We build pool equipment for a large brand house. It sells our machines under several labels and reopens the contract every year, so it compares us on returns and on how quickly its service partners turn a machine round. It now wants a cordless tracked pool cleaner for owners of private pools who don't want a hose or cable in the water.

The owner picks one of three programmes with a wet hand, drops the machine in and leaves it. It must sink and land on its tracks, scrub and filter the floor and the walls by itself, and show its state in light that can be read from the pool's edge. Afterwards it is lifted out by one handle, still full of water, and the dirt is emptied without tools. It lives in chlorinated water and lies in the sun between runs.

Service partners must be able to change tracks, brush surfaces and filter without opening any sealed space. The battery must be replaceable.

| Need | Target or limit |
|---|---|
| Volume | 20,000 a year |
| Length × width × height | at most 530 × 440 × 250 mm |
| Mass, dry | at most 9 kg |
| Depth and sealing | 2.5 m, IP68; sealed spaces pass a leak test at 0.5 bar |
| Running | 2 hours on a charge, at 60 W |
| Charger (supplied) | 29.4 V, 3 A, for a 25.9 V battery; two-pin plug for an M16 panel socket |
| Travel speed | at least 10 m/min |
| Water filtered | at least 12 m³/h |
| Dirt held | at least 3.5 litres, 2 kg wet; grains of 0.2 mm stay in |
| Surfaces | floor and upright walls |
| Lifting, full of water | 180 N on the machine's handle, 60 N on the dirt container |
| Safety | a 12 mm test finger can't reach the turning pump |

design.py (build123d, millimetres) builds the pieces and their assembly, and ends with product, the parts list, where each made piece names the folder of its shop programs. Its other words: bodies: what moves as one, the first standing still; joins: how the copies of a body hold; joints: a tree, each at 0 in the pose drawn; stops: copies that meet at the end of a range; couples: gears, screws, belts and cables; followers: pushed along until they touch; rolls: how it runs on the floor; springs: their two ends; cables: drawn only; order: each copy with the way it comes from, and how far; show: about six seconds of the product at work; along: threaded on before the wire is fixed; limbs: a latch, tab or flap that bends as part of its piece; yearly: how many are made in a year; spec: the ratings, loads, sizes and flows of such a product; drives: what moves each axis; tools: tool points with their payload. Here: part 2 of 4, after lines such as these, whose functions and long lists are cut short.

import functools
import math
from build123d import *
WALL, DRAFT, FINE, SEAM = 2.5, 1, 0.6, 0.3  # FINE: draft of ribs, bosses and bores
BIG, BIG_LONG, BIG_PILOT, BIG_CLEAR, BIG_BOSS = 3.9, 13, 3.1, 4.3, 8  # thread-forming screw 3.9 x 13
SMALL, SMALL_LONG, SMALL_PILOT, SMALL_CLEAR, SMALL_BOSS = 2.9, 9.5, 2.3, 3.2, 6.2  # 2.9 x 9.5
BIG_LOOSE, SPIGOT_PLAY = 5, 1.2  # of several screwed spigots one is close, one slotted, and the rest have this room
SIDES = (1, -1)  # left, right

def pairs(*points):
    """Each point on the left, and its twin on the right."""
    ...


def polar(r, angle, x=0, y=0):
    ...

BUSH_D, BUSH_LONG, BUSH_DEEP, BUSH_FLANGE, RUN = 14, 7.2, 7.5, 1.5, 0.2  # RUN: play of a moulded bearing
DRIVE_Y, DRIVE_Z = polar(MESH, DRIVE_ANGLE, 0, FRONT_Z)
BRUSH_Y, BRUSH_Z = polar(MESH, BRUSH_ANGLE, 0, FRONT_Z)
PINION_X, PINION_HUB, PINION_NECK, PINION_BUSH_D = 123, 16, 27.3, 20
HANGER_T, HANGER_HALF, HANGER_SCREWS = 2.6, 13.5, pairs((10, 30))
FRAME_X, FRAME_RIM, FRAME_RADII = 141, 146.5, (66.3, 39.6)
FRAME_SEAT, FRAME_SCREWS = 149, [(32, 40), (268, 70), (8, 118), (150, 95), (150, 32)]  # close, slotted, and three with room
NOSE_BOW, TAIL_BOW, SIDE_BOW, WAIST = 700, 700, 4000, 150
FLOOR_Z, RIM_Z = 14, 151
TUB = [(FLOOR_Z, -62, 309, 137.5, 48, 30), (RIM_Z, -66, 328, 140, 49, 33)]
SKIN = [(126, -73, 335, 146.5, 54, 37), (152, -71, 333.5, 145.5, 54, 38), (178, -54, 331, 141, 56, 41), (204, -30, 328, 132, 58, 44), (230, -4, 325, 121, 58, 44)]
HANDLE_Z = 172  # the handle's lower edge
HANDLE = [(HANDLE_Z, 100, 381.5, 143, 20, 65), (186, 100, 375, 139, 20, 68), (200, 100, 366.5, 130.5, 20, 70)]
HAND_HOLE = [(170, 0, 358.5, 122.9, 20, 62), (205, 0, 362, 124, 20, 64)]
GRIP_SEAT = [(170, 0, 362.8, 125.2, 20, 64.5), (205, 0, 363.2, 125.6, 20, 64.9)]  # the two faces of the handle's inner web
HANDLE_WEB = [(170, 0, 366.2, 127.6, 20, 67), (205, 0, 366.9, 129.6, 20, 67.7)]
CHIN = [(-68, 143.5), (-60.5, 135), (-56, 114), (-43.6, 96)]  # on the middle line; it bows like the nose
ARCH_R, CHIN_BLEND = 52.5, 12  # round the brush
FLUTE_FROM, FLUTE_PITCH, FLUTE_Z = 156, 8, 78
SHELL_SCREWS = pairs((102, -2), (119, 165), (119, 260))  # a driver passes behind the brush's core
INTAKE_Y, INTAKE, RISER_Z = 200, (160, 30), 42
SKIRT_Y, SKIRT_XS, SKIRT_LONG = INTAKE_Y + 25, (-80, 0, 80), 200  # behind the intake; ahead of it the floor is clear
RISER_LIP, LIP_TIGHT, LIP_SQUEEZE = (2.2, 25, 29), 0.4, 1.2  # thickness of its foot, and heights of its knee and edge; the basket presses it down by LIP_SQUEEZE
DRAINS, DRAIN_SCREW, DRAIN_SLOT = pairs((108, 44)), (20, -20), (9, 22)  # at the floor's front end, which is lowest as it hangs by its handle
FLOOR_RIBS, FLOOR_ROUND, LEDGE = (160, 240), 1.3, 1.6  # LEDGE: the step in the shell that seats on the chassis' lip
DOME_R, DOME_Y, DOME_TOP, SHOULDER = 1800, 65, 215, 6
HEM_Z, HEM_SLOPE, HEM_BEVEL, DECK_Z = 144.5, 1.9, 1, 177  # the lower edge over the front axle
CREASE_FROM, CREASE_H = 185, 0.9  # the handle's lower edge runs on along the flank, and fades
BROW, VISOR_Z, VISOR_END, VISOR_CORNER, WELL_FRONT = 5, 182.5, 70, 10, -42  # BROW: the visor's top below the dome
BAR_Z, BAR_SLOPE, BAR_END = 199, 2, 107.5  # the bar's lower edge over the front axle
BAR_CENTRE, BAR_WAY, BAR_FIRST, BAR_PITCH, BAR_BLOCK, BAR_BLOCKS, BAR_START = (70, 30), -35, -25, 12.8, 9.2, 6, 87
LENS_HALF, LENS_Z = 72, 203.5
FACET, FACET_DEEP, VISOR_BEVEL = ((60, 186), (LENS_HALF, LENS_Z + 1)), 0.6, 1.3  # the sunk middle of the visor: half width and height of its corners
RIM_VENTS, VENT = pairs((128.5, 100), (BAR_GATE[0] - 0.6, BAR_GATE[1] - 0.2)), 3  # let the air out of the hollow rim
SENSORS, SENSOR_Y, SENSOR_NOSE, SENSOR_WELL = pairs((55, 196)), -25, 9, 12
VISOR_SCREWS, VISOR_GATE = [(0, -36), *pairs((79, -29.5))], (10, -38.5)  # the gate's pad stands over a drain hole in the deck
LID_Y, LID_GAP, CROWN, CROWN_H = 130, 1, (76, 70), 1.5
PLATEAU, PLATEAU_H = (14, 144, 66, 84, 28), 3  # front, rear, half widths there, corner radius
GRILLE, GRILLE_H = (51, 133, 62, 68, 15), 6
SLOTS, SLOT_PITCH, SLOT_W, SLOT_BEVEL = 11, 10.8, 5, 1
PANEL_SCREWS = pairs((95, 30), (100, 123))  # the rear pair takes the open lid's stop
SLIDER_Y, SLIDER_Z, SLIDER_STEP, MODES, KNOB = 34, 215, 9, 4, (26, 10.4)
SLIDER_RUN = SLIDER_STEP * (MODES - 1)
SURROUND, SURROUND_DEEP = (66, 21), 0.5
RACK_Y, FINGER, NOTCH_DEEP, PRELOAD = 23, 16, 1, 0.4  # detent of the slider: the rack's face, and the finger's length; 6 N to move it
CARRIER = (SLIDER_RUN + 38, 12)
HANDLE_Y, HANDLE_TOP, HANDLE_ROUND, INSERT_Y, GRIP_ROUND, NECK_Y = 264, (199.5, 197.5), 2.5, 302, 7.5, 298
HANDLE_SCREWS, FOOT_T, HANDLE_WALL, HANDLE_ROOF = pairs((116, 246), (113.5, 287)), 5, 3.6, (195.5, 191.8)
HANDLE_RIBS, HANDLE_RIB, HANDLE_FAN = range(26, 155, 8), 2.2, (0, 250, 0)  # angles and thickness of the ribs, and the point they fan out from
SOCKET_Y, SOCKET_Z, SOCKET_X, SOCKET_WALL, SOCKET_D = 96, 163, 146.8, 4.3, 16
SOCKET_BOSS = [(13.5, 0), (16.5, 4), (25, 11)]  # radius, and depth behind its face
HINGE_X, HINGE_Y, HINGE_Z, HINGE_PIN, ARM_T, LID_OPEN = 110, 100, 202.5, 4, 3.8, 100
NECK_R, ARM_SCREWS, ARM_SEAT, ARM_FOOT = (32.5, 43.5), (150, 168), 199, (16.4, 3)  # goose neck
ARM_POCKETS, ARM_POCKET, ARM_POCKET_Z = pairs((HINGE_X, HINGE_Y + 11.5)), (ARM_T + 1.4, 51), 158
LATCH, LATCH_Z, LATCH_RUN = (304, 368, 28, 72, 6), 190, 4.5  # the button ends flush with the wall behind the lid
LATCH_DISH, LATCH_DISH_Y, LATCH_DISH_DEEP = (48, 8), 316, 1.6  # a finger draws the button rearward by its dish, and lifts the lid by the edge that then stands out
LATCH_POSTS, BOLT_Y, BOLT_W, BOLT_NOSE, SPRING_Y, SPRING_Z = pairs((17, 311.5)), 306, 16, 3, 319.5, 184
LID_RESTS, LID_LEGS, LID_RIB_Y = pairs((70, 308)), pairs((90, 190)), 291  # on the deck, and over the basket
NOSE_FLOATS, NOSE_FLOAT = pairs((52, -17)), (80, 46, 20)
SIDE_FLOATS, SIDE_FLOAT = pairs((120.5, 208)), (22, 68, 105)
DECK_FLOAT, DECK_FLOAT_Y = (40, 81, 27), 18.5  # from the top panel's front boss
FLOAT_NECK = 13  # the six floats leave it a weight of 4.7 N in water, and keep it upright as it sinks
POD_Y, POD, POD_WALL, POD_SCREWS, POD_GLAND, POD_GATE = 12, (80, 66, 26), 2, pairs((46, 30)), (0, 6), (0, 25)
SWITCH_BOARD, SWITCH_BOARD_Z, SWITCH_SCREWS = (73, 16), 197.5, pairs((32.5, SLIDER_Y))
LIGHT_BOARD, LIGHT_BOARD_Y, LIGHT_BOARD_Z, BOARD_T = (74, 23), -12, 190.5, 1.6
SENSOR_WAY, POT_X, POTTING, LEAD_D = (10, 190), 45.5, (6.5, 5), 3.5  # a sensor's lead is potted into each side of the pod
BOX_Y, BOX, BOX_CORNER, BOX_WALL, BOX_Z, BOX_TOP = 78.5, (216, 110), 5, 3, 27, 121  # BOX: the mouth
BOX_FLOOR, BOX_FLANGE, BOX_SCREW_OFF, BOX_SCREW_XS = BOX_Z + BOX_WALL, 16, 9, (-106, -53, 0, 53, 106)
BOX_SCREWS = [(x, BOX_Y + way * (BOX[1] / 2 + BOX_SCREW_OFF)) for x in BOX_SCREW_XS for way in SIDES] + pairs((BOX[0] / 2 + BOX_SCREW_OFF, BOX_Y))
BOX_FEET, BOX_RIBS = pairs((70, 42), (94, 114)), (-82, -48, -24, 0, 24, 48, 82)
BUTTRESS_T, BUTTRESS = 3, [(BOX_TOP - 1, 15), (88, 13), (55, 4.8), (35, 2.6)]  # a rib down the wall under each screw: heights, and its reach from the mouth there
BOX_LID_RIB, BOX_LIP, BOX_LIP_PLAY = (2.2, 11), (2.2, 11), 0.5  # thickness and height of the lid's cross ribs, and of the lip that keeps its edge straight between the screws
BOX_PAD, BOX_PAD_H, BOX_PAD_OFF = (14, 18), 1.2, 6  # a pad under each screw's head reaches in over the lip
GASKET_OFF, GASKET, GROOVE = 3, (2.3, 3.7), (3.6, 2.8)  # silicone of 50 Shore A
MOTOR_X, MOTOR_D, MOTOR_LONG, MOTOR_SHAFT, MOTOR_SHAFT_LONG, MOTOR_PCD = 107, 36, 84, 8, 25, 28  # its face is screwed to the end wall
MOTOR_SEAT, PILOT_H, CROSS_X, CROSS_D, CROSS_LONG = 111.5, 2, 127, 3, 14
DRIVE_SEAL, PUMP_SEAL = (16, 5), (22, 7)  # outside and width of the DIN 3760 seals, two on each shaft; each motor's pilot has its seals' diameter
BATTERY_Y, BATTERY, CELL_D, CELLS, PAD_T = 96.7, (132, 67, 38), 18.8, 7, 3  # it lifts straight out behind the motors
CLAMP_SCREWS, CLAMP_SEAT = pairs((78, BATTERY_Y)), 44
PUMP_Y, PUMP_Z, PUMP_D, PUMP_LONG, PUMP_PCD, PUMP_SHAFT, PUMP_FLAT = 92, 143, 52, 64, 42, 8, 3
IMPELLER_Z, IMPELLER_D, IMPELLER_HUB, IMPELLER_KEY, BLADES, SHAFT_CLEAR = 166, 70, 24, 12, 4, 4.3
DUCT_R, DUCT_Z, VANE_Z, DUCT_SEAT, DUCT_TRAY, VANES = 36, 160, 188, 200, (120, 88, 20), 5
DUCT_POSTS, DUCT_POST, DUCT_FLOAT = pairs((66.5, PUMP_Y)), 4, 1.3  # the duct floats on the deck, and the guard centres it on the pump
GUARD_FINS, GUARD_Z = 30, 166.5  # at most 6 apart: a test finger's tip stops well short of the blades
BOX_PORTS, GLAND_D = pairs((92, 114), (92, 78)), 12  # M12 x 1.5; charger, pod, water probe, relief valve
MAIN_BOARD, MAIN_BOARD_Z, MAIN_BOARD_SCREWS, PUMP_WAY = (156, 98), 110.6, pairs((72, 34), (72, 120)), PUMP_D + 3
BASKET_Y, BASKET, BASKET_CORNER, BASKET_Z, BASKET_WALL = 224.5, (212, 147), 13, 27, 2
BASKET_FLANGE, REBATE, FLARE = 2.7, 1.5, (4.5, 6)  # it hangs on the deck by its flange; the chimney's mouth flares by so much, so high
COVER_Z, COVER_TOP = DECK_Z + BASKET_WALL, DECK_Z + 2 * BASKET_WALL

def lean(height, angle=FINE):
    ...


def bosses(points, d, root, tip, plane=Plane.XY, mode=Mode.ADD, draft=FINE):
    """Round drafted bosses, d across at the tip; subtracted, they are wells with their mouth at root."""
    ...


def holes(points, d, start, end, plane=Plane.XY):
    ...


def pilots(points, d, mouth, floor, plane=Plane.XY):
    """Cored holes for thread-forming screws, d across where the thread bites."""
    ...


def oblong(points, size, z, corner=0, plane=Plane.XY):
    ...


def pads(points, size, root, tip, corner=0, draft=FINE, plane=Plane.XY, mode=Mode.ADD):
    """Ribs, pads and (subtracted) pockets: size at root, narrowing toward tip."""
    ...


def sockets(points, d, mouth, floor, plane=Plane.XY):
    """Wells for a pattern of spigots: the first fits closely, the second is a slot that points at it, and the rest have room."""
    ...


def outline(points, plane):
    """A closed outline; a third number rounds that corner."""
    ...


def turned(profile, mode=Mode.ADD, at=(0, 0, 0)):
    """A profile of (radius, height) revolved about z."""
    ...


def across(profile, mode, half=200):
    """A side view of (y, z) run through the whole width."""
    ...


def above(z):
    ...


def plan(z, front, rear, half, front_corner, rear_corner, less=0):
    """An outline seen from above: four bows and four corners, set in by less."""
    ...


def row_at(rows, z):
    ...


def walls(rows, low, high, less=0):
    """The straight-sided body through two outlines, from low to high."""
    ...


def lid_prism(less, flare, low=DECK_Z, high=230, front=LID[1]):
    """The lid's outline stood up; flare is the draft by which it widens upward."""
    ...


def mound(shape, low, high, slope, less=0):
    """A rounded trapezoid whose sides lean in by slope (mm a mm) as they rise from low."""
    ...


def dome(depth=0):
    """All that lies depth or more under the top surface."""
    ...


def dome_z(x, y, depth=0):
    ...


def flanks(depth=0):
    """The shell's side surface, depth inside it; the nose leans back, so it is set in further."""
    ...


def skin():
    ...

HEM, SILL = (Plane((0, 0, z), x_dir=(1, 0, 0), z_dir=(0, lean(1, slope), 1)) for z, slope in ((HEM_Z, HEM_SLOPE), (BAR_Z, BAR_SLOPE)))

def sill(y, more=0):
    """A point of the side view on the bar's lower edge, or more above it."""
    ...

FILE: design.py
# Chassis


@functools.cache
def tub_form(less=0):
    """The chassis' outer body, or set in by less."""
    arch, bow = lambda angle: polar(ARCH_R, angle, BRUSH_Y, BRUSH_Z), Axis((0, TUB[1][1] + NOSE_BOW, 0), (0, 0, 1))
    with BuildPart() as form:
        add(walls(TUB, FLOOR_Z + less, RIM_Z + less, less))
        with BuildSketch(Plane.YZ):  # the arch over the brush
            with BuildLine():
                Polyline(arch(2), (arch(2)[0] + 1.5, 0), (-100, 0), (-100, arch(86)[1] + 4.4), arch(86))
                ThreePointArc(arch(86), arch(45), arch(2))
            make_face()
            if less:
                offset(amount=less, kind=Kind.INTERSECTION)
        extrude(amount=200, both=True, mode=Mode.SUBTRACT)
        with BuildSketch(Plane.YZ, mode=Mode.PRIVATE) as chin:
            Polygon((-100, CHIN[0][1]), *CHIN, (-100, CHIN[-1][1]), align=None)
            fillet(chin.vertices().sort_by_distance(CHIN[1])[0], CHIN_BLEND)
            if less:
                offset(amount=less, kind=Kind.INTERSECTION)
        revolve(chin.sketch.rotate(bow, -15), bow, 30, mode=Mode.SUBTRACT)
    return form.part


def flutes():
    """Upright ribs round the rear half, narrowing downward."""
    top, low = (plan(*row_at(TUB, z)).face() for z in (RIM_Z - 1, FLUTE_Z))
    rear, low = Wire([e for e in top.split(Plane.XZ.offset(-FLUTE_FROM), Keep.BOTTOM).edges() if e.center().Y > FLUTE_FROM + 1]), low.outer_wire()
    count, ribs = round(rear.length / FLUTE_PITCH), []
    for k in range(count + 1):
        upper, along = rear.position_at(k / count), rear.tangent_at(k / count)
        lower, out = low.closest_points(Vertex(upper.X, upper.Y, FLUTE_Z))[0], along.cross(Vector(0, 0, 1))
        out *= math.copysign(1, out.dot(upper - Vector(0, WAIST, 0)))
        ends = [Wire.make_polygon([at + along * a * wide + out * b for a, b in ((-1, -1), (1, -1), (0.5, high), (-0.5, high))]) for at, wide, high in ((upper, 3, 1.1), (lower, 1.9, 0.4))]
        ribs.append(Solid.make_loft(ends, ruled=True))
    return ribs


SKIRT_SCREWS, RISER = [(x, SKIRT_Y) for x in SKIRT_XS], [v + 2 * WALL for v in INTAKE]
DRAIN_SCREWS = [(x + way * DRAIN_SCREW[0], y + DRAIN_SCREW[1]) for x, y in DRAINS for way in SIDES]


def make_chassis():
    floor, under = FLOOR_Z + WALL, SKIRT_SCREWS + DRAIN_SCREWS + HANGER_SCREWS
    drive, way = [(DRIVE_Y, DRIVE_Z)], PINION_HUB + 1.5
    with BuildPart() as room:
        add(tub_form(WALL))
        fillet(faces().sort_by(Axis.Z)[0].edges().sort_by(Axis.Y)[1:], FLOOR_ROUND)
        bosses(SHELL_SCREWS, 14, FLOOR_Z, RIM_Z, mode=Mode.SUBTRACT)  # hollow columns for the shell's screws
        bosses(under, SMALL_BOSS, FLOOR_Z, BASKET_Z - 2.5, mode=Mode.SUBTRACT)
        pads([(0, y) for y in FLOOR_RIBS], (200, 1.9), FLOOR_Z, BASKET_Z - 1, mode=Mode.SUBTRACT)
        pads([(0, INTAKE_Y)], [v + 2 * lean(RISER_Z - 3 - FLOOR_Z) for v in RISER], FLOOR_Z, RISER_Z - 3, corner=6.5 + lean(RISER_Z - 3 - FLOOR_Z), mode=Mode.SUBTRACT)
        pads([(0, INTAKE_Y)], RISER, RISER_Z - 3, RISER_Z, corner=6.5, draft=25, mode=Mode.SUBTRACT)  # the riser's lead-in
        bosses(BOX_FEET, BIG_BOSS + 6, FLOOR_Z, floor + 2, mode=Mode.SUBTRACT)  # rings that locate the motor box
    with BuildPart() as chassis:
        add(tub_form())
        extrude(plan(RIM_Z, *SKIN[1][1:], WALL + SEAM), -WALL)  # the shell seats on this lip, which closes the suction chamber
        for side in SIDES:
            bosses(FRAME_SCREWS, 9, side * 134, side * FRAME_SEAT, Plane.YZ)
            bosses(drive, way + 6, side * 134, side * FRAME_X, Plane.YZ)  # a collar closes the pinion's hole against the frame
        add(room.part, mode=Mode.SUBTRACT)
        bosses(SHELL_SCREWS, 9.6, FLOOR_Z, RIM_Z - WALL, mode=Mode.SUBTRACT)
        holes(SHELL_SCREWS, BIG_CLEAR, RIM_Z - WALL, RIM_Z)
        pads([(x, y + 2.8) for x, y in SHELL_SCREWS], (1.6, 3.8), RIM_Z - WALL, RIM_Z, mode=Mode.SUBTRACT)  # air escapes past the screw's head
        pads([(0, INTAKE_Y)], INTAKE, FLOOR_Z, RISER_Z, corner=4, mode=Mode.SUBTRACT)
        pads([(x + k * (DRAIN_SLOT[0] + 5), y) for x, y in DRAINS for k in (-1, 0, 1)], DRAIN_SLOT, FLOOR_Z, floor, corner=3, mode=Mode.SUBTRACT)
        pilots(under, SMALL_PILOT, FLOOR_Z, FLOOR_Z + 8.5)
        sockets(BOX_FEET, BIG_BOSS + 0.3, floor + 2, floor)
        holes(BOX_FEET, BIG_LOOSE, FLOOR_Z, floor)
        for side in SIDES:
            pilots(FRAME_SCREWS, BIG_PILOT, side * FRAME_SEAT, side * (FRAME_SEAT + WALL - BIG_LONG - 0.7), Plane.YZ)
            holes(drive, way, side * 132, side * FRAME_X, Plane.YZ)
        add(flutes())
    return chassis.part


def make_intake_skirt():
    """Hangs under z = 0; its lip stands on the +y side."""
    with BuildPart() as skirt:
        across([(-5, 0), (7.5, 0), (7, 3 - FLOOR_Z), (5.8, 3 - FLOOR_Z), (5, -3), (-5, -3)], Mode.ADD, SKIRT_LONG / 2)
        holes([(x, 0) for x in SKIRT_XS], SMALL_CLEAR, -3, 0)
    return skirt.part


def make_riser_lip():
    """Stretched round the riser, it stands on the chassis' floor. Its edge leans out into the flared mouth of the basket's inlet, and is free as soon as the basket rises."""
    (foot, knee, top), floor, (flare, high) = RISER_LIP, FLOOR_Z + WALL, FLARE
    edge = SEAM + 0.15 + flare * (1 - (top - LIP_SQUEEZE - BASKET_Z) / high)
    bore = lean(RISER_Z - 3 - floor) - LIP_TIGHT
    with BuildPart() as lip:
        for more, root, tip, draft, mode in ((foot, floor, knee, FINE, Mode.ADD), (edge, top, knee - 0.5, 27, Mode.ADD),
                                             (edge - 1.1, top, knee, 27, Mode.SUBTRACT), (bore, floor, top, FINE, Mode.SUBTRACT)):
            pads([(0, INTAKE_Y)], [v + 2 * more for v in RISER], root, tip, corner=6.5 + more, draft=draft, mode=mode)
    return lip.part


def make_drain_flap():
    """Suction holds it shut. Under the floor it drops open when the robot is lifted out; on the basket's cover the air lifts it as the robot sinks."""
    with BuildPart() as flap:
        pads([(0, -4)], (52, 42), 0, -1.2, corner=4, draft=0)
        pads([(0, DRAIN_SCREW[1])], (52, 10), 0, -3, corner=4, draft=0)
        holes(pairs(DRAIN_SCREW), SMALL_CLEAR, -3, 0)
    return flap.part


# Shell

UNDER_DECK = DECK_Z - WALL
CRADLES = pairs((HINGE_X - 4.2, HINGE_Y), (HINGE_X + 4.2, HINGE_Y))
DUCT_OUT = DUCT_R + WALL + 0.3


def crease(side):
    """A low ridge on the flank, as high as the handle's lower edge."""
    z, _, _, half, *_ = HANDLE[0]
    ends = [(y, half - (y - WAIST) ** 2 / (2 * SIDE_BOW) + proud) for y, proud in ((CREASE_FROM, -CREASE_H), (HANDLE_Y + 8, 0.2))]
    return Solid.make_loft([Wire.make_polygon([(side * (x + out), y, z + up) for out, up in ((0.2, -14), (0, 0), (-8, 18), (-9, -14))]) for y, x in ends], ruled=True)


def neck_form():
    return lid_prism(-0.5 - WALL, -FINE, HANDLE_Z - 2)


def latch_pocket(floor):
    return mound(LATCH, floor, 210, -0.015, -SEAM)


def make_shell():
    slant, ledge = lean(40, DRAFT), VISOR_Z - WALL
    with BuildPart() as room:
        add(flanks(WALL))
        add(dome(3.5), mode=Mode.INTERSECT)
        with BuildPart(mode=Mode.SUBTRACT):  # the ledge that seats on the chassis
            pads([(0, WAIST)], (400, 600), RIM_Z, 220, draft=0)
            add(Solid.make_loft([plan(z, *SKIN[1][1:], WALL + LEDGE + lean(z - RIM_Z)).wire() for z in (RIM_Z, 220)], ruled=True), mode=Mode.SUBTRACT)
        across([(-99, ledge), (VISOR_END + WALL - 2.3, ledge, VISOR_CORNER + WALL), sill(VISOR_END + WALL, -WALL - SEAM), sill(BAR_END + WALL, -WALL - SEAM), (BAR_END + WALL + slant, 235), (-99, 235)], Mode.SUBTRACT)
        across([(HANDLE_Y - WALL, UNDER_DECK), (400, UNDER_DECK), (400, 235), (HANDLE_Y - WALL - slant, 235)], Mode.SUBTRACT)
        with BuildPart(mode=Mode.SUBTRACT):  # the deck steps down for the handle
            across([(HANDLE_Y - WALL, HANDLE_Z - WALL), (400, HANDLE_Z - WALL), (400, DECK_Z), (HANDLE_Y - WALL - 0.1, DECK_Z)], Mode.ADD)
            add(lid_prism(-0.3, -FINE, HANDLE_Z - 5), mode=Mode.SUBTRACT)
        add(lid_prism(-0.5 - 2.2, FINE, UNDER_DECK, front=WELL_FRONT), mode=Mode.SUBTRACT)
    with BuildPart() as neck:  # the wall behind the lid, inside the handle
        add(neck_form())
        add(dome(), mode=Mode.INTERSECT)
        across([(HANDLE_Y - 1, HANDLE_Z - 1), (400, HANDLE_Z - 1), (400, 235), (NECK_Y + slant, 235), (NECK_Y, DECK_Z), (HANDLE_Y - 1, DECK_Z)], Mode.INTERSECT)
        add(latch_pocket(LATCH_Z - SEAM), mode=Mode.SUBTRACT)
    with BuildPart() as shell:
        add(skin())
        split(bisect_by=HEM)
        chamfer(shell.faces().filter_by(GeomType.PLANE).sort_by(Axis.Z)[0].edges(), HEM_BEVEL)
        across([(-99, VISOR_Z), (VISOR_END - 2, VISOR_Z, VISOR_CORNER), sill(VISOR_END + SEAM, -SEAM), sill(BAR_END, -SEAM), (BAR_END + slant, 235), (-99, 235)], Mode.SUBTRACT)
        chamfer([e for e in shell.edges() if e.geom_type != GeomType.LINE and e.bounding_box().min.Z > VISOR_Z - 0.1 and e.bounding_box().max.Y < VISOR_END + 1], VISOR_BEVEL)
        add([crease(side) for side in SIDES])
        across([(HANDLE_Y, HANDLE_Z), (400, HANDLE_Z), (400, 235), (HANDLE_Y - slant, 235)], Mode.SUBTRACT)
        add(neck.part)
        add(lid_prism(-0.5, FINE, front=WELL_FRONT), mode=Mode.SUBTRACT)
        with BuildSketch(above(SOCKET_Z)):  # the socket's boss, blended into the flank
            with BuildLine():
                ends = [(SOCKET_X - back, SOCKET_Y + r) for r, back in SOCKET_BOSS]
                ThreePointArc(*ends)
                Polyline(ends[0], (SOCKET_X, SOCKET_Y), (ends[2][0], SOCKET_Y), ends[2])
            make_face()
        revolve(axis=Axis((0, SOCKET_Y, SOCKET_Z), (1, 0, 0)))
        add(room.part, mode=Mode.SUBTRACT)
        seat = SOCKET_X - SOCKET_WALL  # a flat for the socket's nut
        pads([(seat - 4 + lean(SOCKET_Z - 142), SOCKET_Y)], (8, 24), 142, SOCKET_Z + 10.5, mode=Mode.SUBTRACT)
        holes([(SOCKET_Y, SOCKET_Z)], SOCKET_D + 0.2, seat - 1, SOCKET_X, Plane.YZ)
        # Collars, ribs and bosses under the deck
        opening, port = [v + 1.4 for v in BASKET], 2 * (DUCT_OUT + DUCT_FLOAT)
        pads([(0, BASKET_Y)], [v + 4.4 for v in opening], UNDER_DECK, UNDER_DECK - 8, corner=BASKET_CORNER + 2.9)
        pads([(0, BASKET_Y)], opening, DECK_Z, UNDER_DECK - 8, corner=BASKET_CORNER + 0.7, mode=Mode.SUBTRACT)
        pads(ARM_POCKETS, [v + 4 for v in ARM_POCKET], UNDER_DECK, ARM_POCKET_Z - 2)  # keep the hinges out of the suction chamber
        pads([(0, 42)], (244, 1.6), UNDER_DECK, UNDER_DECK - 7)
        bosses(SHELL_SCREWS, BIG_BOSS, UNDER_DECK + 0.5, RIM_Z)
        bosses(NOSE_FLOATS + SIDE_FLOATS + HANDLE_SCREWS, BIG_BOSS, UNDER_DECK, UNDER_DECK - FLOAT_NECK)
        bosses(POD_SCREWS, SMALL_BOSS, UNDER_DECK, UNDER_DECK - 8)
        pilots(SHELL_SCREWS, BIG_PILOT, RIM_Z, UNDER_DECK)
        pilots(NOSE_FLOATS + SIDE_FLOATS, BIG_PILOT, UNDER_DECK - FLOAT_NECK, UNDER_DECK + 0.5)
        pilots(HANDLE_SCREWS, BIG_PILOT, DECK_Z, UNDER_DECK - FLOAT_NECK + 2.5)
        pilots(POD_SCREWS, SMALL_PILOT, DECK_Z, UNDER_DECK - 6)
        # On the deck: a collar on which the duct's tray seals, posts that keep it from turning, cradles for the hinge pins
        bosses([(0, PUMP_Y)], port + 4, DECK_Z, DUCT_SEAT)
        bosses([(0, PUMP_Y)], port, UNDER_DECK, DUCT_SEAT, mode=Mode.SUBTRACT)
        bosses(DUCT_POSTS, DUCT_POST, DECK_Z, DUCT_SEAT + WALL + 2)
        pads(CRADLES, (3.2, 13), DECK_Z, HINGE_Z + 2)
        with BuildSketch(Plane.YZ):
            with Locations((HINGE_Y, HINGE_Z + 5)):
                SlotCenterToCenter(10, HINGE_PIN + RUN, rotation=90)
        extrude(amount=HINGE_X + 7, both=True, mode=Mode.SUBTRACT)
        # Ways through the deck
        pads(ARM_POCKETS, ARM_POCKET, DECK_Z, ARM_POCKET_Z, mode=Mode.SUBTRACT)
        holes(ARM_POCKETS, 2, ARM_POCKET_Z - 2, ARM_POCKET_Z)  # drains
        strike, back = BOLT_Y - 0.5, BOLT_Y + WALL + LATCH_RUN + 2.5
        across([(back, UNDER_DECK), (back, DECK_Z), (strike - 1.2, DECK_Z), (strike, DECK_Z - 1.2), (strike, UNDER_DECK)], Mode.SUBTRACT, BOLT_W / 2 + 1)
        holes(PANEL_SCREWS, BIG_CLEAR, UNDER_DECK, DECK_Z)
        holes(VISOR_SCREWS, SMALL_CLEAR, UNDER_DECK, DECK_Z)
        holes([VISOR_GATE, POD_GATE], 5, UNDER_DECK, DECK_Z)
        holes([POD_GLAND], 24, UNDER_DECK, DECK_Z)  # the pod's plug passes here, and the pod covers it
        holes(RIM_VENTS, VENT, VISOR_Z + 8, BAR_Z)
    return shell.part


@functools.cache
def visor_band(outer, inner):
    """The layer between two depths of the shell's side, from the ledge up to the top panel."""
    with BuildPart() as band:
        add(flanks(outer))
        pads([(0, 20)], (400, 200), VISOR_Z, 225, draft=0, mode=Mode.INTERSECT)
        add(dome(BROW), mode=Mode.INTERSECT)
        add(flanks(inner), mode=Mode.SUBTRACT)
    return band.part


def bar_way(side):
    """The way in which a corner bar's blocks slide out through the visor."""
    x, y = polar(1, BAR_WAY)
    return Vector(side * x, y, -y * lean(1, BAR_SLOPE))


def bar_slabs(side, root, tip, grow):
    """The blocks of a corner bar and its long tail."""
    plane = Plane((side * BAR_CENTRE[0], BAR_CENTRE[1], 0), x_dir=(bar_way(side).X, bar_way(side).Y, 0), z_dir=(0, 0, 1))
    with BuildPart() as slabs:
        pads([(55, side * (BAR_FIRST + BAR_PITCH * k)) for k in range(BAR_BLOCKS)], (80, BAR_BLOCK + grow), root, tip, plane=plane)
        pads([(40, side * (BAR_FIRST + BAR_PITCH * BAR_BLOCKS - BAR_BLOCK / 2 + 40))], (110, 80 + grow), root, tip, plane=plane)
    return slabs.part


def visor_notches():
    with BuildPart() as notches:
        add([bar_slabs(side, 212, 190, 0.5) for side in SIDES])
        split(bisect_by=SILL)
        pads([(0, -30)], (2 * LENS_HALF + 0.6, 40), 212, LENS_Z)
    return notches.part


SENSOR_SEAT = Plane((0, SENSOR_Y - 0.07, SENSORS[0][1]), x_dir=(1, 0, 0), z_dir=(0, -1, lean(1)))


def behind_visor(top):
    with BuildPart() as room:
        across([(0, VISOR_Z), (VISOR_END - 2 - SEAM, VISOR_Z, VISOR_CORNER), sill(VISOR_END, 1), (VISOR_END + 0.3, top), (150, top), (150, DECK_Z), (0, DECK_Z)], Mode.ADD)
    return room.part


def make_visor():
    tube = SENSOR_WELL / 2 + 2
    with BuildPart() as behind:  # sensor wells and screw bosses
        with BuildSketch(Plane.XZ.offset(-SENSOR_Y - 1)):
            with Locations(*SENSORS):
                Circle(tube)
                Polygon((-tube, 0), (tube, 0), (tube + 0.3, 14), (-tube - 0.3, 14), align=None)
        extrude(amount=25)
        split(bisect_by=SENSOR_SEAT)
        bosses(VISOR_SCREWS, SMALL_BOSS, 208, DECK_Z)
        bosses([VISOR_GATE], 3, 208, DECK_Z)
        add(flanks(WALL / 2), mode=Mode.INTERSECT)
        add(dome(BROW + 1), mode=Mode.INTERSECT)
    with BuildPart() as visor:
        add(visor_band(0, WALL))
        add(behind.solids().sort_by(Axis.X))
        with BuildPart(mode=Mode.SUBTRACT):  # the sunk middle
            extrude(outline([*FACET, *[(-x, z) for x, z in FACET[::-1]]], Plane.XZ), 80, dir=(0, -1, 0))
            add(flanks(FACET_DEEP), mode=Mode.SUBTRACT)
        add(behind_visor(225), mode=Mode.SUBTRACT)
        add(visor_notches(), mode=Mode.SUBTRACT)
        bosses(SENSORS, SENSOR_WELL, 60, 2 - SENSOR_Y, Plane.XZ, Mode.SUBTRACT)
        holes(SENSORS, SENSOR_NOSE, 3 - SENSOR_Y, -SENSOR_Y, Plane.XZ)
        pilots(VISOR_SCREWS, SMALL_PILOT, DECK_Z, DECK_Z + 16)
    return visor.part


@functools.cache
def make_left_bar():
    with BuildPart() as blocks:
        add(bar_slabs(1, 190, 212, 0.2))
        add(visor_band(0, WALL + 1), mode=Mode.INTERSECT)
    with BuildPart() as bar:
        add(visor_band(WALL + 0.05, WALL + 1.5))
        pads([(BAR_START + 50, 20)], (100, 200), VISOR_Z - 1, 212, mode=Mode.INTERSECT)
        add(blocks.solids().sort_by(Axis.Y))
        across([sill(-60), sill(BAR_END - SEAM), (BAR_END - SEAM - 0.3, 215), (-60, 215)], Mode.INTERSECT)
    return bar.part


def make_right_bar():
    with BuildPart() as bar:
        add(make_left_bar())
        mirror(about=Plane.YZ, mode=Mode.REPLACE)
    return bar.part


def make_status_lens():
    with BuildPart() as lens:
        add(visor_band(0, WALL + 1))
        pads([(0, -30)], (2 * LENS_HALF, 40), LENS_Z, 212, mode=Mode.INTERSECT)
    return lens.part


def raised(shape, base, height, less=0):
    """A pad on the dome, with sloping sides."""
    with BuildPart() as pad:
        add(mound(shape, DOME_TOP + base - 6 - less, DOME_TOP + height + 1, 0.8, 0.5 * less - 3))
        add(dome(less - height), mode=Mode.INTERSECT)
    return pad.part


SLOT_XS = [(k - (SLOTS - 1) / 2) * SLOT_PITCH for k in range(SLOTS)]


def slot_outline(z):
    with BuildSketch(above(z)) as sketch:
        for x in SLOT_XS:
            with Locations((x, (GRILLE[0] + GRILLE[1]) / 2)):
                SlotOverall(GRILLE[1] - GRILLE[0] - (14 if abs(x) == SLOT_XS[-1] else 5), SLOT_W, rotation=90)
    return sketch.sketch


def slot_bevels():
    """Breaks the edges of the grille's bars, along the dome."""
    axis, half = Axis((0, DOME_Y, DOME_TOP - DOME_R), (1, 0, 0)), SLOT_W / 2 - 0.2
    with BuildSketch(Plane.XZ.offset(-DOME_Y)) as vees:
        with Locations(*[(x, dome_z(x, DOME_Y, SLOT_BEVEL - GRILLE_H)) for x in SLOT_XS]):
            Polygon((-half, 0), (half, 0), (half + 2, 2), (-half - 2, 2), align=None)
    revolve(vees.sketch.rotate(axis, -2.5), axis, 3.2, mode=Mode.SUBTRACT)


NOTCHES = [FINGER - SLIDER_RUN / 2 + SLIDER_STEP * k for k in range(MODES)]


def make_top_panel():
    edge, recess = LID_Y - LID_GAP / 2, (KNOB[0] + SLIDER_RUN + 2 * SEAM, KNOB[1] + 4 * SEAM)
    with BuildPart() as rim:  # the shell's own rim stands here, and the lid behind
        across([(BAR_END, 180), (400, 180), (400, 235), (BAR_END - 0.6, 235)], Mode.ADD)
        with BuildPart(mode=Mode.SUBTRACT):
            add(lid_prism(0, -FINE, 175, 240))
            across([(edge, 170), (400, 170), (400, 245), (edge, 245)], Mode.SUBTRACT)
            add(mound(PLATEAU, 175, 240, 0, -1.5))
    with BuildPart() as room:
        add(flanks(WALL))
        add(dome(WALL), mode=Mode.INTERSECT)
        add(raised(PLATEAU, 0, PLATEAU_H, WALL))
        add(raised(GRILLE, PLATEAU_H, GRILLE_H, WALL))
        pads([(0, SLIDER_Y)], (recess[0] + 4.4, recess[1] + 4.4), DOME_TOP + 3, SLIDER_Z - 2, corner=7, mode=Mode.SUBTRACT)
    with BuildPart() as seam:  # the lid's edge line runs on round the nose
        add(lid_prism(-0.5, 0, 200))
        add(lid_prism(0.2, 0, 200), mode=Mode.SUBTRACT)
        add(dome(0.4), mode=Mode.SUBTRACT)
        pads([(0, 300)], (400, 2 * (300 - BAR_END - 1)), 190, 240, draft=0, mode=Mode.SUBTRACT)
    with BuildPart() as below:
        bosses(PANEL_SCREWS, BIG_BOSS, 215, DECK_Z)
        pads(CRADLES, (3, 8), 215, HINGE_Z + HINGE_PIN / 2 + RUN)  # keep the hinge pins in their cradles
        add(dome(0.5), mode=Mode.INTERSECT)
        pads([(x, y + way * 6) for x, y in DUCT_POSTS for way in SIDES], (7, 1.6), 215, DUCT_SEAT + WALL + SEAM)  # keep the duct on its collar
        pads([(0, SLIDER_Y + CARRIER[1] / 2 + 1.05)], (CARRIER[0] + SLIDER_RUN, 2), SLIDER_Z + 0.5, SLIDER_Z - 5)  # the detent presses the carrier on this rail
        pads([(FINGER, RACK_Y - 1.15)], (SLIDER_RUN + 10, 2.3), SLIDER_Z + 0.5, SLIDER_Z - 5.5)  # the slider's rack, with notches of 90 degrees
        for x in NOTCHES:
            extrude(outline([(x, RACK_Y - NOTCH_DEEP), (x + NOTCH_DEEP, RACK_Y), (x - NOTCH_DEEP, RACK_Y)], above(SLIDER_Z - 5.5)), 3, mode=Mode.SUBTRACT)
    with BuildPart() as panel:
        add(skin())
        add(dome(BROW - 0.1), mode=Mode.SUBTRACT)
        add(raised(PLATEAU, 0, PLATEAU_H) - dome(WALL + 0.5))
        add(raised(GRILLE, PLATEAU_H, GRILLE_H) - dome(WALL + 0.5))
        add(rim.part, mode=Mode.SUBTRACT)
        add(room.part, mode=Mode.SUBTRACT)
        add(seam.part, mode=Mode.SUBTRACT)
        add(below.part)
        extrude(slot_outline(DOME_TOP + GRILLE_H + 1), -10, taper=DRAFT, mode=Mode.SUBTRACT)
        slot_bevels()
        with BuildPart(mode=Mode.SUBTRACT):  # a shallow dish round the slider
            pads([(0, SLIDER_Y - 1.5)], [v + 4 for v in SURROUND], DOME_TOP + 4, DOME_TOP + 1, corner=9, draft=45)
            add(dome(SURROUND_DEEP - PLATEAU_H), mode=Mode.SUBTRACT)
        pads([(0, SLIDER_Y)], recess, DOME_TOP + 5, SLIDER_Z, corner=5.5, mode=Mode.SUBTRACT)
        pads([(0, SLIDER_Y)], (SLIDER_RUN + 12.2, SMALL_BOSS + 0.4), SLIDER_Z, SLIDER_Z - 2, corner=3, draft=0, mode=Mode.SUBTRACT)
        holes([(SLIDER_STEP * k - SLIDER_RUN / 2, SLIDER_Y - 9) for k in range(MODES)], 2, dome_z(0, SLIDER_Y - 9, SURROUND_DEEP + 0.5 - PLATEAU_H), 225)  # the four places
        pilots(PANEL_SCREWS, BIG_PILOT, DECK_Z, 208)
    return panel.part


SLIDER_PEGS = pairs((4.2, 0))  # keep the carrier from turning


def make_slider():
    """Slides on z = 0; its post passes the top panel."""
    with BuildPart() as slider:
        pads([(0, 0)], KNOB, 0, 3, corner=5, draft=5)
        pads([(0, 0)], (5, KNOB[1] - 1), 3, 5.5, corner=2, draft=15)
        pads([(0, 0)], (12, SMALL_BOSS), 0, -2.3, corner=2.9, draft=0)
        bosses([(0, 0)], SMALL_BOSS - 0.3, -2.3, -4.3)
        holes([(0, 0)], SMALL_PILOT, -4.3, 3.8)
        holes(SLIDER_PEGS, 1.6, -2.3, 1)
    return slider.part

MAGNET_X, MAGNET = -11.5, (10, 5)  # over its waterproof jacket


def make_magnet_carrier():
    """Hangs under z = 0. Its finger clicks into the rack of the top panel, and is bent by PRELOAD even there."""
    face, apex = RACK_Y + 0.5 - SLIDER_Y, RACK_Y - NOTCH_DEEP - PRELOAD - SLIDER_Y
    foot = face - apex
    with BuildPart() as carrier:
        pads([(0, 0)], CARRIER, 0, -2.5, corner=2, draft=0)
        with BuildSketch(above(-0.5)):
            Polygon((-3, -5), (-3, face), (FINGER - foot, face), (FINGER - 0.25, apex + 0.25), (FINGER + 0.25, apex + 0.25), (FINGER + foot, face), (FINGER + foot, face + 1.6), (0, face + 2.2), (0, -5), align=None)
        extrude(amount=-2.5)
        bosses([(0, 0)], 8, -2.5, -4.5)
        bosses([(MAGNET_X, 0)], CARRIER[1] - 0.1, -2.5, -MAGNET[1] - 1.2)
        holes([(0, 0)], SMALL_BOSS - 0.1, -2, 0)
        bosses(SLIDER_PEGS, 1.4, 0, 1.5)
        holes([(0, 0)], SMALL_CLEAR, -4.5, 0)
        holes([(MAGNET_X, 0)], MAGNET[0] - 0.2, -MAGNET[1] - 0.2, 0)
    return carrier.part


def crown(less=0):
    """The raised middle of the lid."""
    with BuildPart() as pad:
        with BuildSketch(Plane.XZ.offset(-LID_Y + 10)) as front:
            Polygon(*[(side * (CROWN[0] - less / 3 + w), dome_z(CROWN[0], LID_Y - 10) + h - less) for side, w, h in ((-1, 12, -4), (1, 12, -4), (1, -24, 8), (-1, -24, 8))], align=None)
        with BuildSketch(Plane.XZ.offset(-335)):
            Polygon(*[(side * (CROWN[1] - less / 3 + w), dome_z(CROWN[1], 335) + 3 + h - less) for side, w, h in ((-1, 24, -8), (1, 24, -8), (1, -36, 12), (-1, -36, 12))], align=None)
        loft(ruled=True)
        add(dome(less - CROWN_H), mode=Mode.INTERSECT)
    return pad.part


CUP_Z = LATCH_Z - WALL  # under the button's pocket
ARM_BOSSES = pairs(*((HINGE_X + way * 5, y) for y in ARM_SCREWS for way in SIDES))


def latch_cup():
    """The wall and floor round the button's pocket."""
    return mound(LATCH, CUP_Z, 210, -0.06, -SEAM - 1.7)


def make_lid():
    cup = latch_cup()
    with BuildPart() as room:
        add([dome(WALL), crown(WALL)])
        add(lid_prism(2.6, -FINE, 180), mode=Mode.INTERSECT)
        add(cup, mode=Mode.SUBTRACT)
    with BuildPart() as lid:
        add(lid_prism(0.4, -FINE, 185))
        add(dome(7) - cup, mode=Mode.SUBTRACT)
        add(room.part, mode=Mode.SUBTRACT)
        bosses(ARM_BOSSES, SMALL_BOSS, 215, ARM_SEAT)
        bosses(LID_RESTS, SMALL_BOSS, 205, DECK_Z)
        pilots(LID_RESTS, 3.4, DECK_Z, 194)
        pads([(0, LID_RIB_Y)], (70, 1.8), 210, COVER_TOP + 0.5)  # with the two legs, this rib holds the basket down
        pads([(0, SPRING_Y + 1)], (10.4, 2), CUP_Z, SPRING_Z - 3.5)  # the spring's seat, between two cheeks
        pads(pairs((4.2, SPRING_Y - 1)), (1.7, 4), CUP_Z, SPRING_Z - 3)
        pads(LID_LEGS, (9, 2.3), 215, COVER_TOP + 0.5)
        pads(pairs((90, 228)), (1.8, 128), 215, 195)  # the gaps between the ribs let the air out
        pads(pairs((64, 160)), (86, 1.8), 220, 203)
        add(dome() + crown(), mode=Mode.INTERSECT)
        across([(-99, 180), (LID_Y + LID_GAP / 2, 180), (LID_Y + LID_GAP / 2, 235), (-99, 235)], Mode.SUBTRACT)
        add(mound(PLATEAU, 185, 240, 0, -1.5 - LID_GAP), mode=Mode.SUBTRACT)
        add(latch_pocket(LATCH_Z), mode=Mode.SUBTRACT)
        pads([(x, y + LATCH_RUN / 2) for x, y in LATCH_POSTS], (SMALL_BOSS + 0.4, SMALL_BOSS + LATCH_RUN + 0.2), LATCH_Z, CUP_Z, corner=3.2, draft=0, mode=Mode.SUBTRACT)
        pilots(ARM_BOSSES, SMALL_PILOT, ARM_SEAT, ARM_SEAT + 7)
    return lid.part


def make_hinge_arm():
    """A goose neck about the origin, lying in y and z. Its leg meets the top panel when the lid is open."""
    (inner, outer), seat, (wide, thick) = NECK_R, ARM_SEAT - HINGE_Z, ARM_FOOT
    leg = math.degrees(math.atan2(dome_z(HINGE_X + ARM_T / 2, LID_Y, WALL) - HINGE_Z, LID_Y - LID_GAP / 2 - HINGE_Y)) - LID_OPEN
    screws, throat = [(y - HINGE_Y, seat - thick / 2) for y in ARM_SCREWS], polar(inner, math.degrees(math.asin(seat / inner)))
    start, end = screws[0][0] - 5, screws[1][0] + 5
    with BuildPart() as arm:
        with BuildSketch(Plane.YZ):
            with BuildLine():
                Polyline(polar(inner, leg), (0, 0), polar(7, leg - 90), polar(outer - 3, leg - 18), polar(outer, leg - 11))
                ThreePointArc(polar(outer, leg - 11), polar(outer, -55), polar(outer, -30))
                Polyline(polar(outer, -30), (end + 1, seat - 5), (end + 1, seat), throat)
                ThreePointArc(throat, polar(inner, -45), polar(inner, leg))
            make_face()
            Circle(4.6)
        extrude(amount=ARM_T / 2, both=True)
        for side in SIDES:  # the foot, with open slots for its screws
            pads([((start + end) / 2, seat - thick / 2)], (end - start, thick), side * ARM_T / 2, side * wide / 2, plane=Plane.YZ)
            pads(screws, (SMALL_CLEAR + 0.1, 2 * thick), side * wide / 2, side * 3.4, plane=Plane.YZ, mode=Mode.SUBTRACT)
        holes([(0, 0)], HINGE_PIN - 0.06, -ARM_T, ARM_T, Plane.YZ)
    return arm.part


BOLT_TOP, BOLT_CATCH, BOLT_BACK = CUP_Z - SEAM, UNDER_DECK - SEAM, BOLT_Y + WALL


def make_latch_button():
    """Flush with the lid's crown and with the wall behind the lid."""
    floor, middle = LATCH_DISH_DEEP - CROWN_H, [(0, LATCH_DISH_Y)]
    with BuildPart() as room:
        add(mound(LATCH, LATCH_Z - 1, 210, 0.015, 1.6))
        add(lid_prism(-0.8, -FINE), mode=Mode.INTERSECT)
        add(dome(floor + 1.5), mode=Mode.INTERSECT)
    with BuildPart() as button:
        add(mound(LATCH, LATCH_Z, 210, 0.015))
        add(neck_form(), mode=Mode.INTERSECT)
        add(dome(-CROWN_H), mode=Mode.INTERSECT)
        fillet(faces().filter_by(GeomType.SPHERE).edges().sort_by(Axis.Y)[-1], 2)
        with BuildPart(mode=Mode.SUBTRACT):  # the finger's dish
            pads(middle, [v + 4.5 for v in LATCH_DISH], dome_z(*middle[0], floor - 4), dome_z(*middle[0], floor + 1.5), corner=6.2, draft=30)
            add(dome(floor), mode=Mode.SUBTRACT)
        add(room.part, mode=Mode.SUBTRACT)
        bosses(LATCH_POSTS, SMALL_BOSS, dome_z(*LATCH_POSTS[0], floor + 0.7), BOLT_TOP)
        pilots(LATCH_POSTS, SMALL_PILOT, BOLT_TOP, dome_z(*LATCH_POSTS[0], floor + 1.5))
    return button.part


def bolt_front(low):
    """The bolt seen from the front: widest at the spring, and tapering down to low."""
    half = [(BOLT_W / 2 - lean(SPRING_Z - low, 3), low), (BOLT_W / 2, SPRING_Z), (BOLT_W / 2 - 0.1, BOLT_TOP)]
    return outline([*half, *[(-x, z) for x, z in half[::-1]]], Plane.XZ)


def make_latch_bolt():
    """Its nose points forward and catches under the deck; the ramp under it rides over the slot's chamfer."""
    tip, foot, (x, y) = BOLT_Y - BOLT_NOSE, BOLT_CATCH - 7.5, LATCH_POSTS[0]
    with BuildPart() as bolt:
        across([(BOLT_BACK, SPRING_Z), (BOLT_BACK - 0.1, BOLT_TOP), (BOLT_Y + 0.2, BOLT_TOP), (BOLT_Y, BOLT_CATCH), (tip, BOLT_CATCH), (tip + 0.1, BOLT_CATCH - 1), (BOLT_Y + 0.6, foot), (BOLT_BACK - 0.2, foot)], Mode.ADD, BOLT_W)
        extrude(bolt_front(foot - 1), 400, both=True, mode=Mode.INTERSECT)
        pads(pairs((x - 3, y - 0.4)), (17, 8.8), SPRING_Z, BOLT_TOP, corner=1)
        bosses([(0, SPRING_Z)], 4.2, -BOLT_Y - 1, LATCH_RUN + 0.5 - SPRING_Y, Plane.XZ)  # guides the spring
        holes(LATCH_POSTS, SMALL_CLEAR, SPRING_Z, BOLT_TOP)
    return bolt.part


def handle_profile(start, heights=HANDLE_TOP):
    """The side view: the top falls toward the rear."""
    top, low = lambda y: heights[0] - (heights[0] - heights[1]) * (y - HANDLE_Y) / 110, HANDLE_Z - 1
    return [(start, low), (400, low), (400, top(400)), (start + 0.4, top(start))]


def band(less=0):
    """The handle's outer body: at the seam it has the shell's shoulder, and it opens into a slope round the rear."""
    return Solid.make_loft([plan(*row, less).wire() for row in HANDLE])


def handle_room():
    """The channel between band and web, which a fan of ribs ties together. It floods and drains through its open ends."""
    with BuildPart() as room:
        add(band(HANDLE_WALL))
        across(handle_profile(HANDLE_Y - 8, HANDLE_ROOF), Mode.INTERSECT)
        with BuildPart(mode=Mode.SUBTRACT):
            add(walls(HANDLE_WEB, DECK_Z, 205))
            for angle in HANDLE_RIBS:
                pads([(135, 0)], (70, HANDLE_RIB), 200, DECK_Z, plane=Plane(HANDLE_FAN, x_dir=(*polar(1, angle), 0), z_dir=(0, 0, 1)))
    return room.part


def make_handle():
    start = HANDLE_Y + SEAM
    with BuildPart() as lining:  # the room of the blue grip
        add(walls(GRIP_SEAT, 170, 205))
        across([(INSERT_Y, 165), (400, 165), (400, 210), (INSERT_Y - 0.6, 210)], Mode.INTERSECT)
    with BuildPart() as handle:
        add(band())
        across(handle_profile(start), Mode.INTERSECT)
        top = handle.faces().filter_by(GeomType.PLANE).sort_by(Axis.Z)[-1]
        fillet([e for e in top.edges() if e.center().Y > start + 2], HANDLE_ROUND)
        add(walls(HAND_HOLE, 170, 205), mode=Mode.SUBTRACT)
        add(lining.part, mode=Mode.SUBTRACT)
        add(handle_room(), mode=Mode.SUBTRACT)
        for side in SIDES:  # feet, screwed to the deck under the lid
            foot = [(109.6, 240), (121, 240), (121, start + 0.4), (123.5, start + 0.4), (122.5, 293), (109.3, 293)]
            extrude(outline([(side * x, y) for x, y in foot[::side]], above(DECK_Z)), FOOT_T, taper=DRAFT)
        holes(HANDLE_SCREWS, BIG_CLEAR, DECK_Z, DECK_Z + FOOT_T)
    return handle.part


def rounded_ring(inside, floor, r):
    """All that lies round a hole and over a floor, with the edge between them rounded."""
    with BuildPart() as ring_:
        pads([(0, 200)], (320, 440), floor, 204, draft=0)
        add(inside, mode=Mode.SUBTRACT)
        fillet(faces().sort_by(Axis.Z)[0].inner_wires()[0].edges(), r)
    return ring_.part


def make_handle_insert():
    """The rounded grip. It covers the handle's web and closes its channel from below, and is welded along both."""
    seat = row_at(GRIP_SEAT, DECK_Z)[1:]
    back = Solid.make_loft([plan(z, *seat, 0.03 + (z - DECK_Z) * lean(1)).wire() for z in (170, 205)], ruled=True)
    with BuildPart() as insert:
        add(rounded_ring(walls(HAND_HOLE, 170, 205), HANDLE_Z, GRIP_ROUND))
        add(rounded_ring(back, HANDLE_Z + WALL, DECK_Z - HANDLE_Z - WALL), mode=Mode.SUBTRACT)
        across(handle_profile(INSERT_Y + 0.1), Mode.INTERSECT)
        add(band(HANDLE_WALL + 0.03), mode=Mode.INTERSECT)
    return insert.part


def foam_float(size, heads=()):
    """Hangs under z = 0 on a boss of the shell; the washer squeezes its neck by 1."""
    with BuildPart() as block:
        pads([(0, 0)], size[:2], 0, -size[2], corner=5)
        bosses([(0, 0)], 12.2, -size[2], -FLOAT_NECK - 1, mode=Mode.SUBTRACT)
        bosses([(0, 0)], BIG_BOSS - 0.25, 0, -FLOAT_NECK - 1, mode=Mode.SUBTRACT)
        if heads:
            bosses(heads, 7, 0, -3, mode=Mode.SUBTRACT)
    return block.part


def make_nose_float():
    return foam_float(NOSE_FLOAT, pairs([a - b for a, b in zip(VISOR_SCREWS[1], NOSE_FLOATS[0])]))


def make_side_float():
    return foam_float(SIDE_FLOAT)


def make_deck_float():
    """Stands on z = 0, pushed onto a boss of the top panel."""
    with BuildPart() as block:
        pads([(0, DECK_FLOAT_Y)], DECK_FLOAT[:2], 0, DECK_FLOAT[2], corner=10, draft=DRAFT)
        bosses([(0, 0)], BIG_BOSS - 0.4, DECK_FLOAT[2], 0, mode=Mode.SUBTRACT)
    return block.part


def make_socket_cap():
    """Its mouth lies on z = 0, and is stretched over the socket's nose."""
    with BuildPart() as cap:
        turned([(0, 0), (12.5, 0), (12.5, 3.5), (11, 5.5), (0, 5.5)])
        for z, r in ((5, 11), (14, 10)):
            with BuildSketch(above(z)):
                RegularPolygon(r, 6)
                fillet(vertices(), 2)
        loft()
        bosses([(0, 0)], 5, 14, 16.5)  # takes the tether
        turned([(0, 0), (7.9, 0), (7.3, 0.8), (7.3, 11), (0, 11)], Mode.SUBTRACT)
    return cap.part


def pod_room():
    with BuildPart() as room:
        pads([(0, POD_Y)], [v - 2 * POD_WALL for v in POD[:2]], DECK_Z + POD[2], DECK_Z + POD_WALL, corner=3)
    return room.part


def make_pod():
    """A clear sealed box for the light board and the switch board."""
    floor, top = DECK_Z + POD_WALL, DECK_Z + POD[2]
    with BuildPart() as pod:
        pads([(0, POD_Y)], [v + 2 * lean(POD[2]) for v in POD[:2]], DECK_Z, top, corner=5.2)
        pads([(x * 0.97, y) for x, y in POD_SCREWS], (12, 9), DECK_Z, DECK_Z + WALL, corner=2, draft=0)
        for side in SIDES:  # potting cups
            bosses([SENSOR_WAY], POTTING[0] + 4, side * (POD[0] / 2 - 1), side * POT_X, Plane.YZ)
            holes([SENSOR_WAY], POTTING[0], side * (POT_X - POTTING[1]), side * POT_X, Plane.YZ)
            holes([SENSOR_WAY], LEAD_D + 0.1, 0, side * POT_X, Plane.YZ)
        add(pod_room(), mode=Mode.SUBTRACT)
        bosses(SWITCH_SCREWS, SMALL_BOSS, floor, SWITCH_BOARD_Z)
        pads(pairs((LIGHT_BOARD[0] / 2 - 0.2, LIGHT_BOARD_Y - BOARD_T / 2)), (4, 6), floor, top - 6)
        pads([(0, LIGHT_BOARD_Y - BOARD_T / 2)], (LIGHT_BOARD[0] + 0.6, BOARD_T + 0.5), top, floor, mode=Mode.SUBTRACT)
        pilots(SWITCH_SCREWS, SMALL_PILOT, SWITCH_BOARD_Z, floor)
        holes([POD_GLAND], GLAND_D + 0.2, DECK_Z, floor)
        holes(POD_SCREWS, SMALL_CLEAR, DECK_Z, DECK_Z + WALL)
    return pod.part


def make_pod_lid():
    top = DECK_Z + POD[2]
    with BuildPart() as lid:
        pads([(0, POD_Y)], POD[:2], top, top + POD_WALL, corner=5)
        pads([(0, POD_Y)], [v - 2 * POD_WALL - 0.2 for v in POD[:2]], top, top - 0.8, corner=3)
    return lid.part


def make_light_board():
    with BuildPart() as board:
        pads([(0, 0)], LIGHT_BOARD, 0, BOARD_T, draft=0)
    return board.part


def make_switch_board():
    with BuildPart() as board:
        pads([(0, 0)], SWITCH_BOARD, 0, BOARD_T, draft=0)
        holes([(x, 0) for x, _ in SWITCH_SCREWS], SMALL_CLEAR, 0, BOARD_T)
    return board.part


# Motor box and pump

MOTOR_HOLES = [polar(MOTOR_PCD / 2, 45 + 90 * k) for k in range(4)]
MOTOR_SCREWS = [(DRIVE_Y + y, DRIVE_Z + z) for y, z in MOTOR_HOLES]
SEAL_X = MOTOR_X + PILOT_H  # the inner seal stops on the motor's pilot
TOWER_X = SEAL_X + 2 * DRIVE_SEAL[1] + 1
LID_TOP = BOX_TOP + BOX_WALL
BOX_PAD_Z = LID_TOP + BOX_PAD_H


def box_size(more):
    return [v + 2 * more for v in BOX]


def box_ring(more, wide, low, high, mode=Mode.ADD):
    with BuildSketch(above(low)) as ring:
        with Locations((0, BOX_Y)):
            RectangleRounded(*box_size(more + wide / 2), BOX_CORNER + more + wide / 2)
            RectangleRounded(*box_size(more - wide / 2), BOX_CORNER + more - wide / 2, mode=Mode.SUBTRACT)
    extrude(ring.sketch, high - low, mode=mode)


def box_room():
    with BuildPart() as room:
        pads([(0, BOX_Y)], BOX, BOX_TOP, BOX_FLOOR, corner=BOX_CORNER, draft=DRAFT)
        pads(pairs((MOTOR_X + 2, DRIVE_Y)), (4, MOTOR_D - 2), BOX_FLOOR, DRIVE_Z + MOTOR_D / 2 - 3, draft=0, mode=Mode.SUBTRACT)  # square seats for the motors
    return room.part


def make_motor_box():
    middle, drive = [(0, BOX_Y)], [(DRIVE_Y, DRIVE_Z)]
    with BuildPart() as buttresses:  # keep the walls from bulging and tipping the flange
        (top, _), (toe, _), (long, wide) = BUTTRESS[0], BUTTRESS[-1], box_size(BOX_FLANGE + 1)
        pads([(x, BOX_Y) for x in BOX_SCREW_XS], (BUTTRESS_T, wide), top, toe)
        pads(middle, (long, BUTTRESS_T), top, toe)
        loft([oblong(middle, box_size(reach), z) for z, reach in BUTTRESS], ruled=True, mode=Mode.INTERSECT)
    with BuildPart() as box:
        pads(middle, box_size(BOX_WALL), BOX_TOP, BOX_Z, corner=BOX_CORNER + BOX_WALL, draft=DRAFT)
        pads(middle, box_size(BOX_FLANGE), BOX_TOP, BOX_TOP - BOX_WALL, corner=12, draft=DRAFT)
        pads(middle, box_size(6.6), BOX_TOP - BOX_WALL, BOX_TOP - 5, corner=BOX_CORNER + 6.6, draft=DRAFT)
        bosses(BOX_SCREWS, BIG_BOSS - 0.4, BOX_TOP - 1, BOX_TOP - 13)
        add(buttresses.part)
        bosses(BOX_FEET, BIG_BOSS, BOX_Z, FLOOR_Z + WALL)
        pads([(x, BOX_Y) for x in BOX_RIBS], (2.2, BOX[1]), BOX_Z, FLOOR_Z + WALL + 2)  # against the water's pressure
        for side in SIDES:
            bosses(drive, MOTOR_D - 1, side * (MOTOR_X - 1), side * MOTOR_SEAT, Plane.YZ)
            bosses(drive, DRIVE_SEAL[0] + 5, side * MOTOR_SEAT, side * TOWER_X, Plane.YZ)
        add(box_room(), mode=Mode.SUBTRACT)
        box_ring(GASKET_OFF, GROOVE[0], BOX_TOP - GROOVE[1], BOX_TOP, Mode.SUBTRACT)
        bosses(CLAMP_SCREWS, BIG_BOSS, BOX_FLOOR, CLAMP_SEAT)
        pads([(0, BATTERY_Y - BATTERY[1] / 2 - 1.2)], (120, 2), BOX_FLOOR, BOX_FLOOR + 12)  # battery cradle
        pads(pairs((30, BATTERY_Y + BATTERY[1] / 2 + 1.7)), (2, 3), BOX_FLOOR, BOX_FLOOR + 20)
        pads(pairs((BATTERY[0] / 2 + 1.3, BATTERY_Y - 22), (BATTERY[0] / 2 + 1.3, BATTERY_Y + 22)), (2, 14), BOX_FLOOR, BOX_FLOOR + 12)
        pilots(CLAMP_SCREWS, BIG_PILOT, CLAMP_SEAT, BOX_FLOOR)
        pilots(BOX_SCREWS, BIG_PILOT, BOX_TOP, BOX_TOP - 11)
        pilots(BOX_FEET, BIG_PILOT, FLOOR_Z + WALL, BOX_Z + 0.7)
        for side in SIDES:  # one bore centres the motor and both its seals
            holes(drive, DRIVE_SEAL[0], side * (MOTOR_X - 1), side * TOWER_X, Plane.YZ)
            bosses(drive, DRIVE_SEAL[0] - 0.1, side * TOWER_X, side * (TOWER_X - 0.9), Plane.YZ, Mode.SUBTRACT, 30)
            holes(MOTOR_SCREWS, 3.2, side * (MOTOR_X - 1), side * MOTOR_SEAT, Plane.YZ)
    return box.part


def make_box_gasket():
    with BuildPart() as gasket:
        box_ring(GASKET_OFF, GASKET[0], 0, GASKET[1])
    return gasket.part


PUMP_SCREWS = [polar(PUMP_PCD / 2, 45 + 90 * k, 0, PUMP_Y) for k in range(4)]
PUMP_SEAL_Z, O_RING_DEEP = PUMP_Z + 5, 0.8  # a 4 x 1 O-ring under each screw's head, squeezed by 20%


def make_box_lid():
    pump, roof, (seal, wide), pilot = [(0, PUMP_Y)], PUMP_Z + BOX_WALL, PUMP_SEAL, DUCT_R + 0.05
    with BuildPart() as guard:  # a ring of fins under the impeller, whose tips stand in the duct's mouth
        for k in range(GUARD_FINS):
            pads([(DUCT_R - 2.5, 0)], (10, 2.4), LID_TOP, GUARD_Z, plane=Plane((0, PUMP_Y, 0)).rotated((0, 0, 360 * k / GUARD_FINS)))
        turned([(0, LID_TOP), (pilot + lean(GUARD_Z - LID_TOP), LID_TOP), (pilot, GUARD_Z - 1), (pilot - 1, GUARD_Z), (0, GUARD_Z)], Mode.INTERSECT, (0, PUMP_Y, 0))
    with BuildPart() as lip:  # stands in the box's mouth
        thick, deep = BOX_LIP
        pads([(0, BOX_Y)], box_size(-BOX_LIP_PLAY), BOX_TOP, BOX_TOP - deep, corner=BOX_CORNER - BOX_LIP_PLAY, draft=DRAFT)
        pads([(0, BOX_Y)], box_size(lean(deep) - BOX_LIP_PLAY - thick), BOX_TOP - deep, BOX_TOP, corner=BOX_CORNER - BOX_LIP_PLAY - thick, mode=Mode.SUBTRACT)
    with BuildPart() as lid:
        pads([(0, BOX_Y)], box_size(BOX_FLANGE), BOX_TOP, LID_TOP, corner=12, draft=DRAFT)
        add(lip.part)
        pads([(x, BOX_Y + way * (BOX[1] / 2 + BOX_PAD_OFF)) for x in BOX_SCREW_XS for way in SIDES], BOX_PAD, LID_TOP, BOX_PAD_Z, corner=3, draft=DRAFT)
        pads(pairs((BOX[0] / 2 + BOX_PAD_OFF, BOX_Y)), BOX_PAD[::-1], LID_TOP, BOX_PAD_Z, corner=3, draft=DRAFT)
        pads([(x, BOX_Y) for x in (-64, -40, 40, 64)], (BOX_LID_RIB[0], BOX[1] + 10), LID_TOP, LID_TOP + BOX_LID_RIB[1])  # ribs against the water's pressure
        pads([(0, 46)], (BOX[0] + 10, 2), LID_TOP, LID_TOP + 6.5)
        bosses(pump, PUMP_D + 2 * BOX_WALL + 1, LID_TOP, roof)
        bosses(pump, seal + 6, roof, PUMP_SEAL_Z + 2 * wide + 0.5)
        add(guard.part)
        bosses(pump, PUMP_D + 1, BOX_TOP, PUMP_Z, mode=Mode.SUBTRACT)
        bosses(MAIN_BOARD_SCREWS, SMALL_BOSS, BOX_TOP, MAIN_BOARD_Z)
        holes(pump, seal, PUMP_Z, roof - O_RING_DEEP)
        holes(pump, PUMP_SHAFT + 3, PUMP_Z, PUMP_SEAL_Z)
        bosses(pump, seal - 0.3, PUMP_SEAL_Z + 2 * wide + 0.5, PUMP_SEAL_Z, mode=Mode.SUBTRACT)
        holes(PUMP_SCREWS, SHAFT_CLEAR, PUMP_Z, roof)
        holes(PUMP_SCREWS, 6.4, roof - O_RING_DEEP, roof)
        holes(BOX_SCREWS, BIG_CLEAR, BOX_TOP, BOX_PAD_Z)
        holes(BOX_PORTS, GLAND_D + 0.2, BOX_TOP, LID_TOP)
        pilots(MAIN_BOARD_SCREWS, SMALL_PILOT, MAIN_BOARD_Z, BOX_TOP)
    return lid.part


CLAMP_Z = BOX_FLOOR + BATTERY[2] + PAD_T - 0.9  # the foam pad is squeezed by 30%


CLAMP_SPAN = (BATTERY[0] / 2 + 1.5, BATTERY[0] / 2 + 3)  # half the opening, under the bridge and at the feet


def make_battery_clamp():
    """A bridge over the battery, about its middle."""
    (inner, splay), foot = CLAMP_SPAN, CLAMP_SCREWS[0][0] + 7
    half = [(splay, CLAMP_SEAT), (foot, CLAMP_SEAT), (foot, CLAMP_SEAT + WALL), (splay + WALL, CLAMP_SEAT + WALL), (inner + WALL, CLAMP_Z + WALL)]
    with BuildPart() as clamp:
        extrude(outline([(inner, CLAMP_Z), *half, *[(-x, z) for x, z in half[::-1]], (-inner, CLAMP_Z)], Plane.XZ), 14, both=True)
        pads([(0, 0)], (3 * foot, 26), CLAMP_SEAT, CLAMP_Z + WALL, mode=Mode.INTERSECT)
        pads([(0, y) for y in (-9, 9)], (2 * inner, 1.8), CLAMP_Z + WALL, CLAMP_Z + WALL + 4)
        holes([(x, 0) for x, _ in CLAMP_SCREWS], BIG_CLEAR, CLAMP_SEAT, CLAMP_SEAT + WALL)
    return clamp.part


BATTERY_PAD = (120, 24)
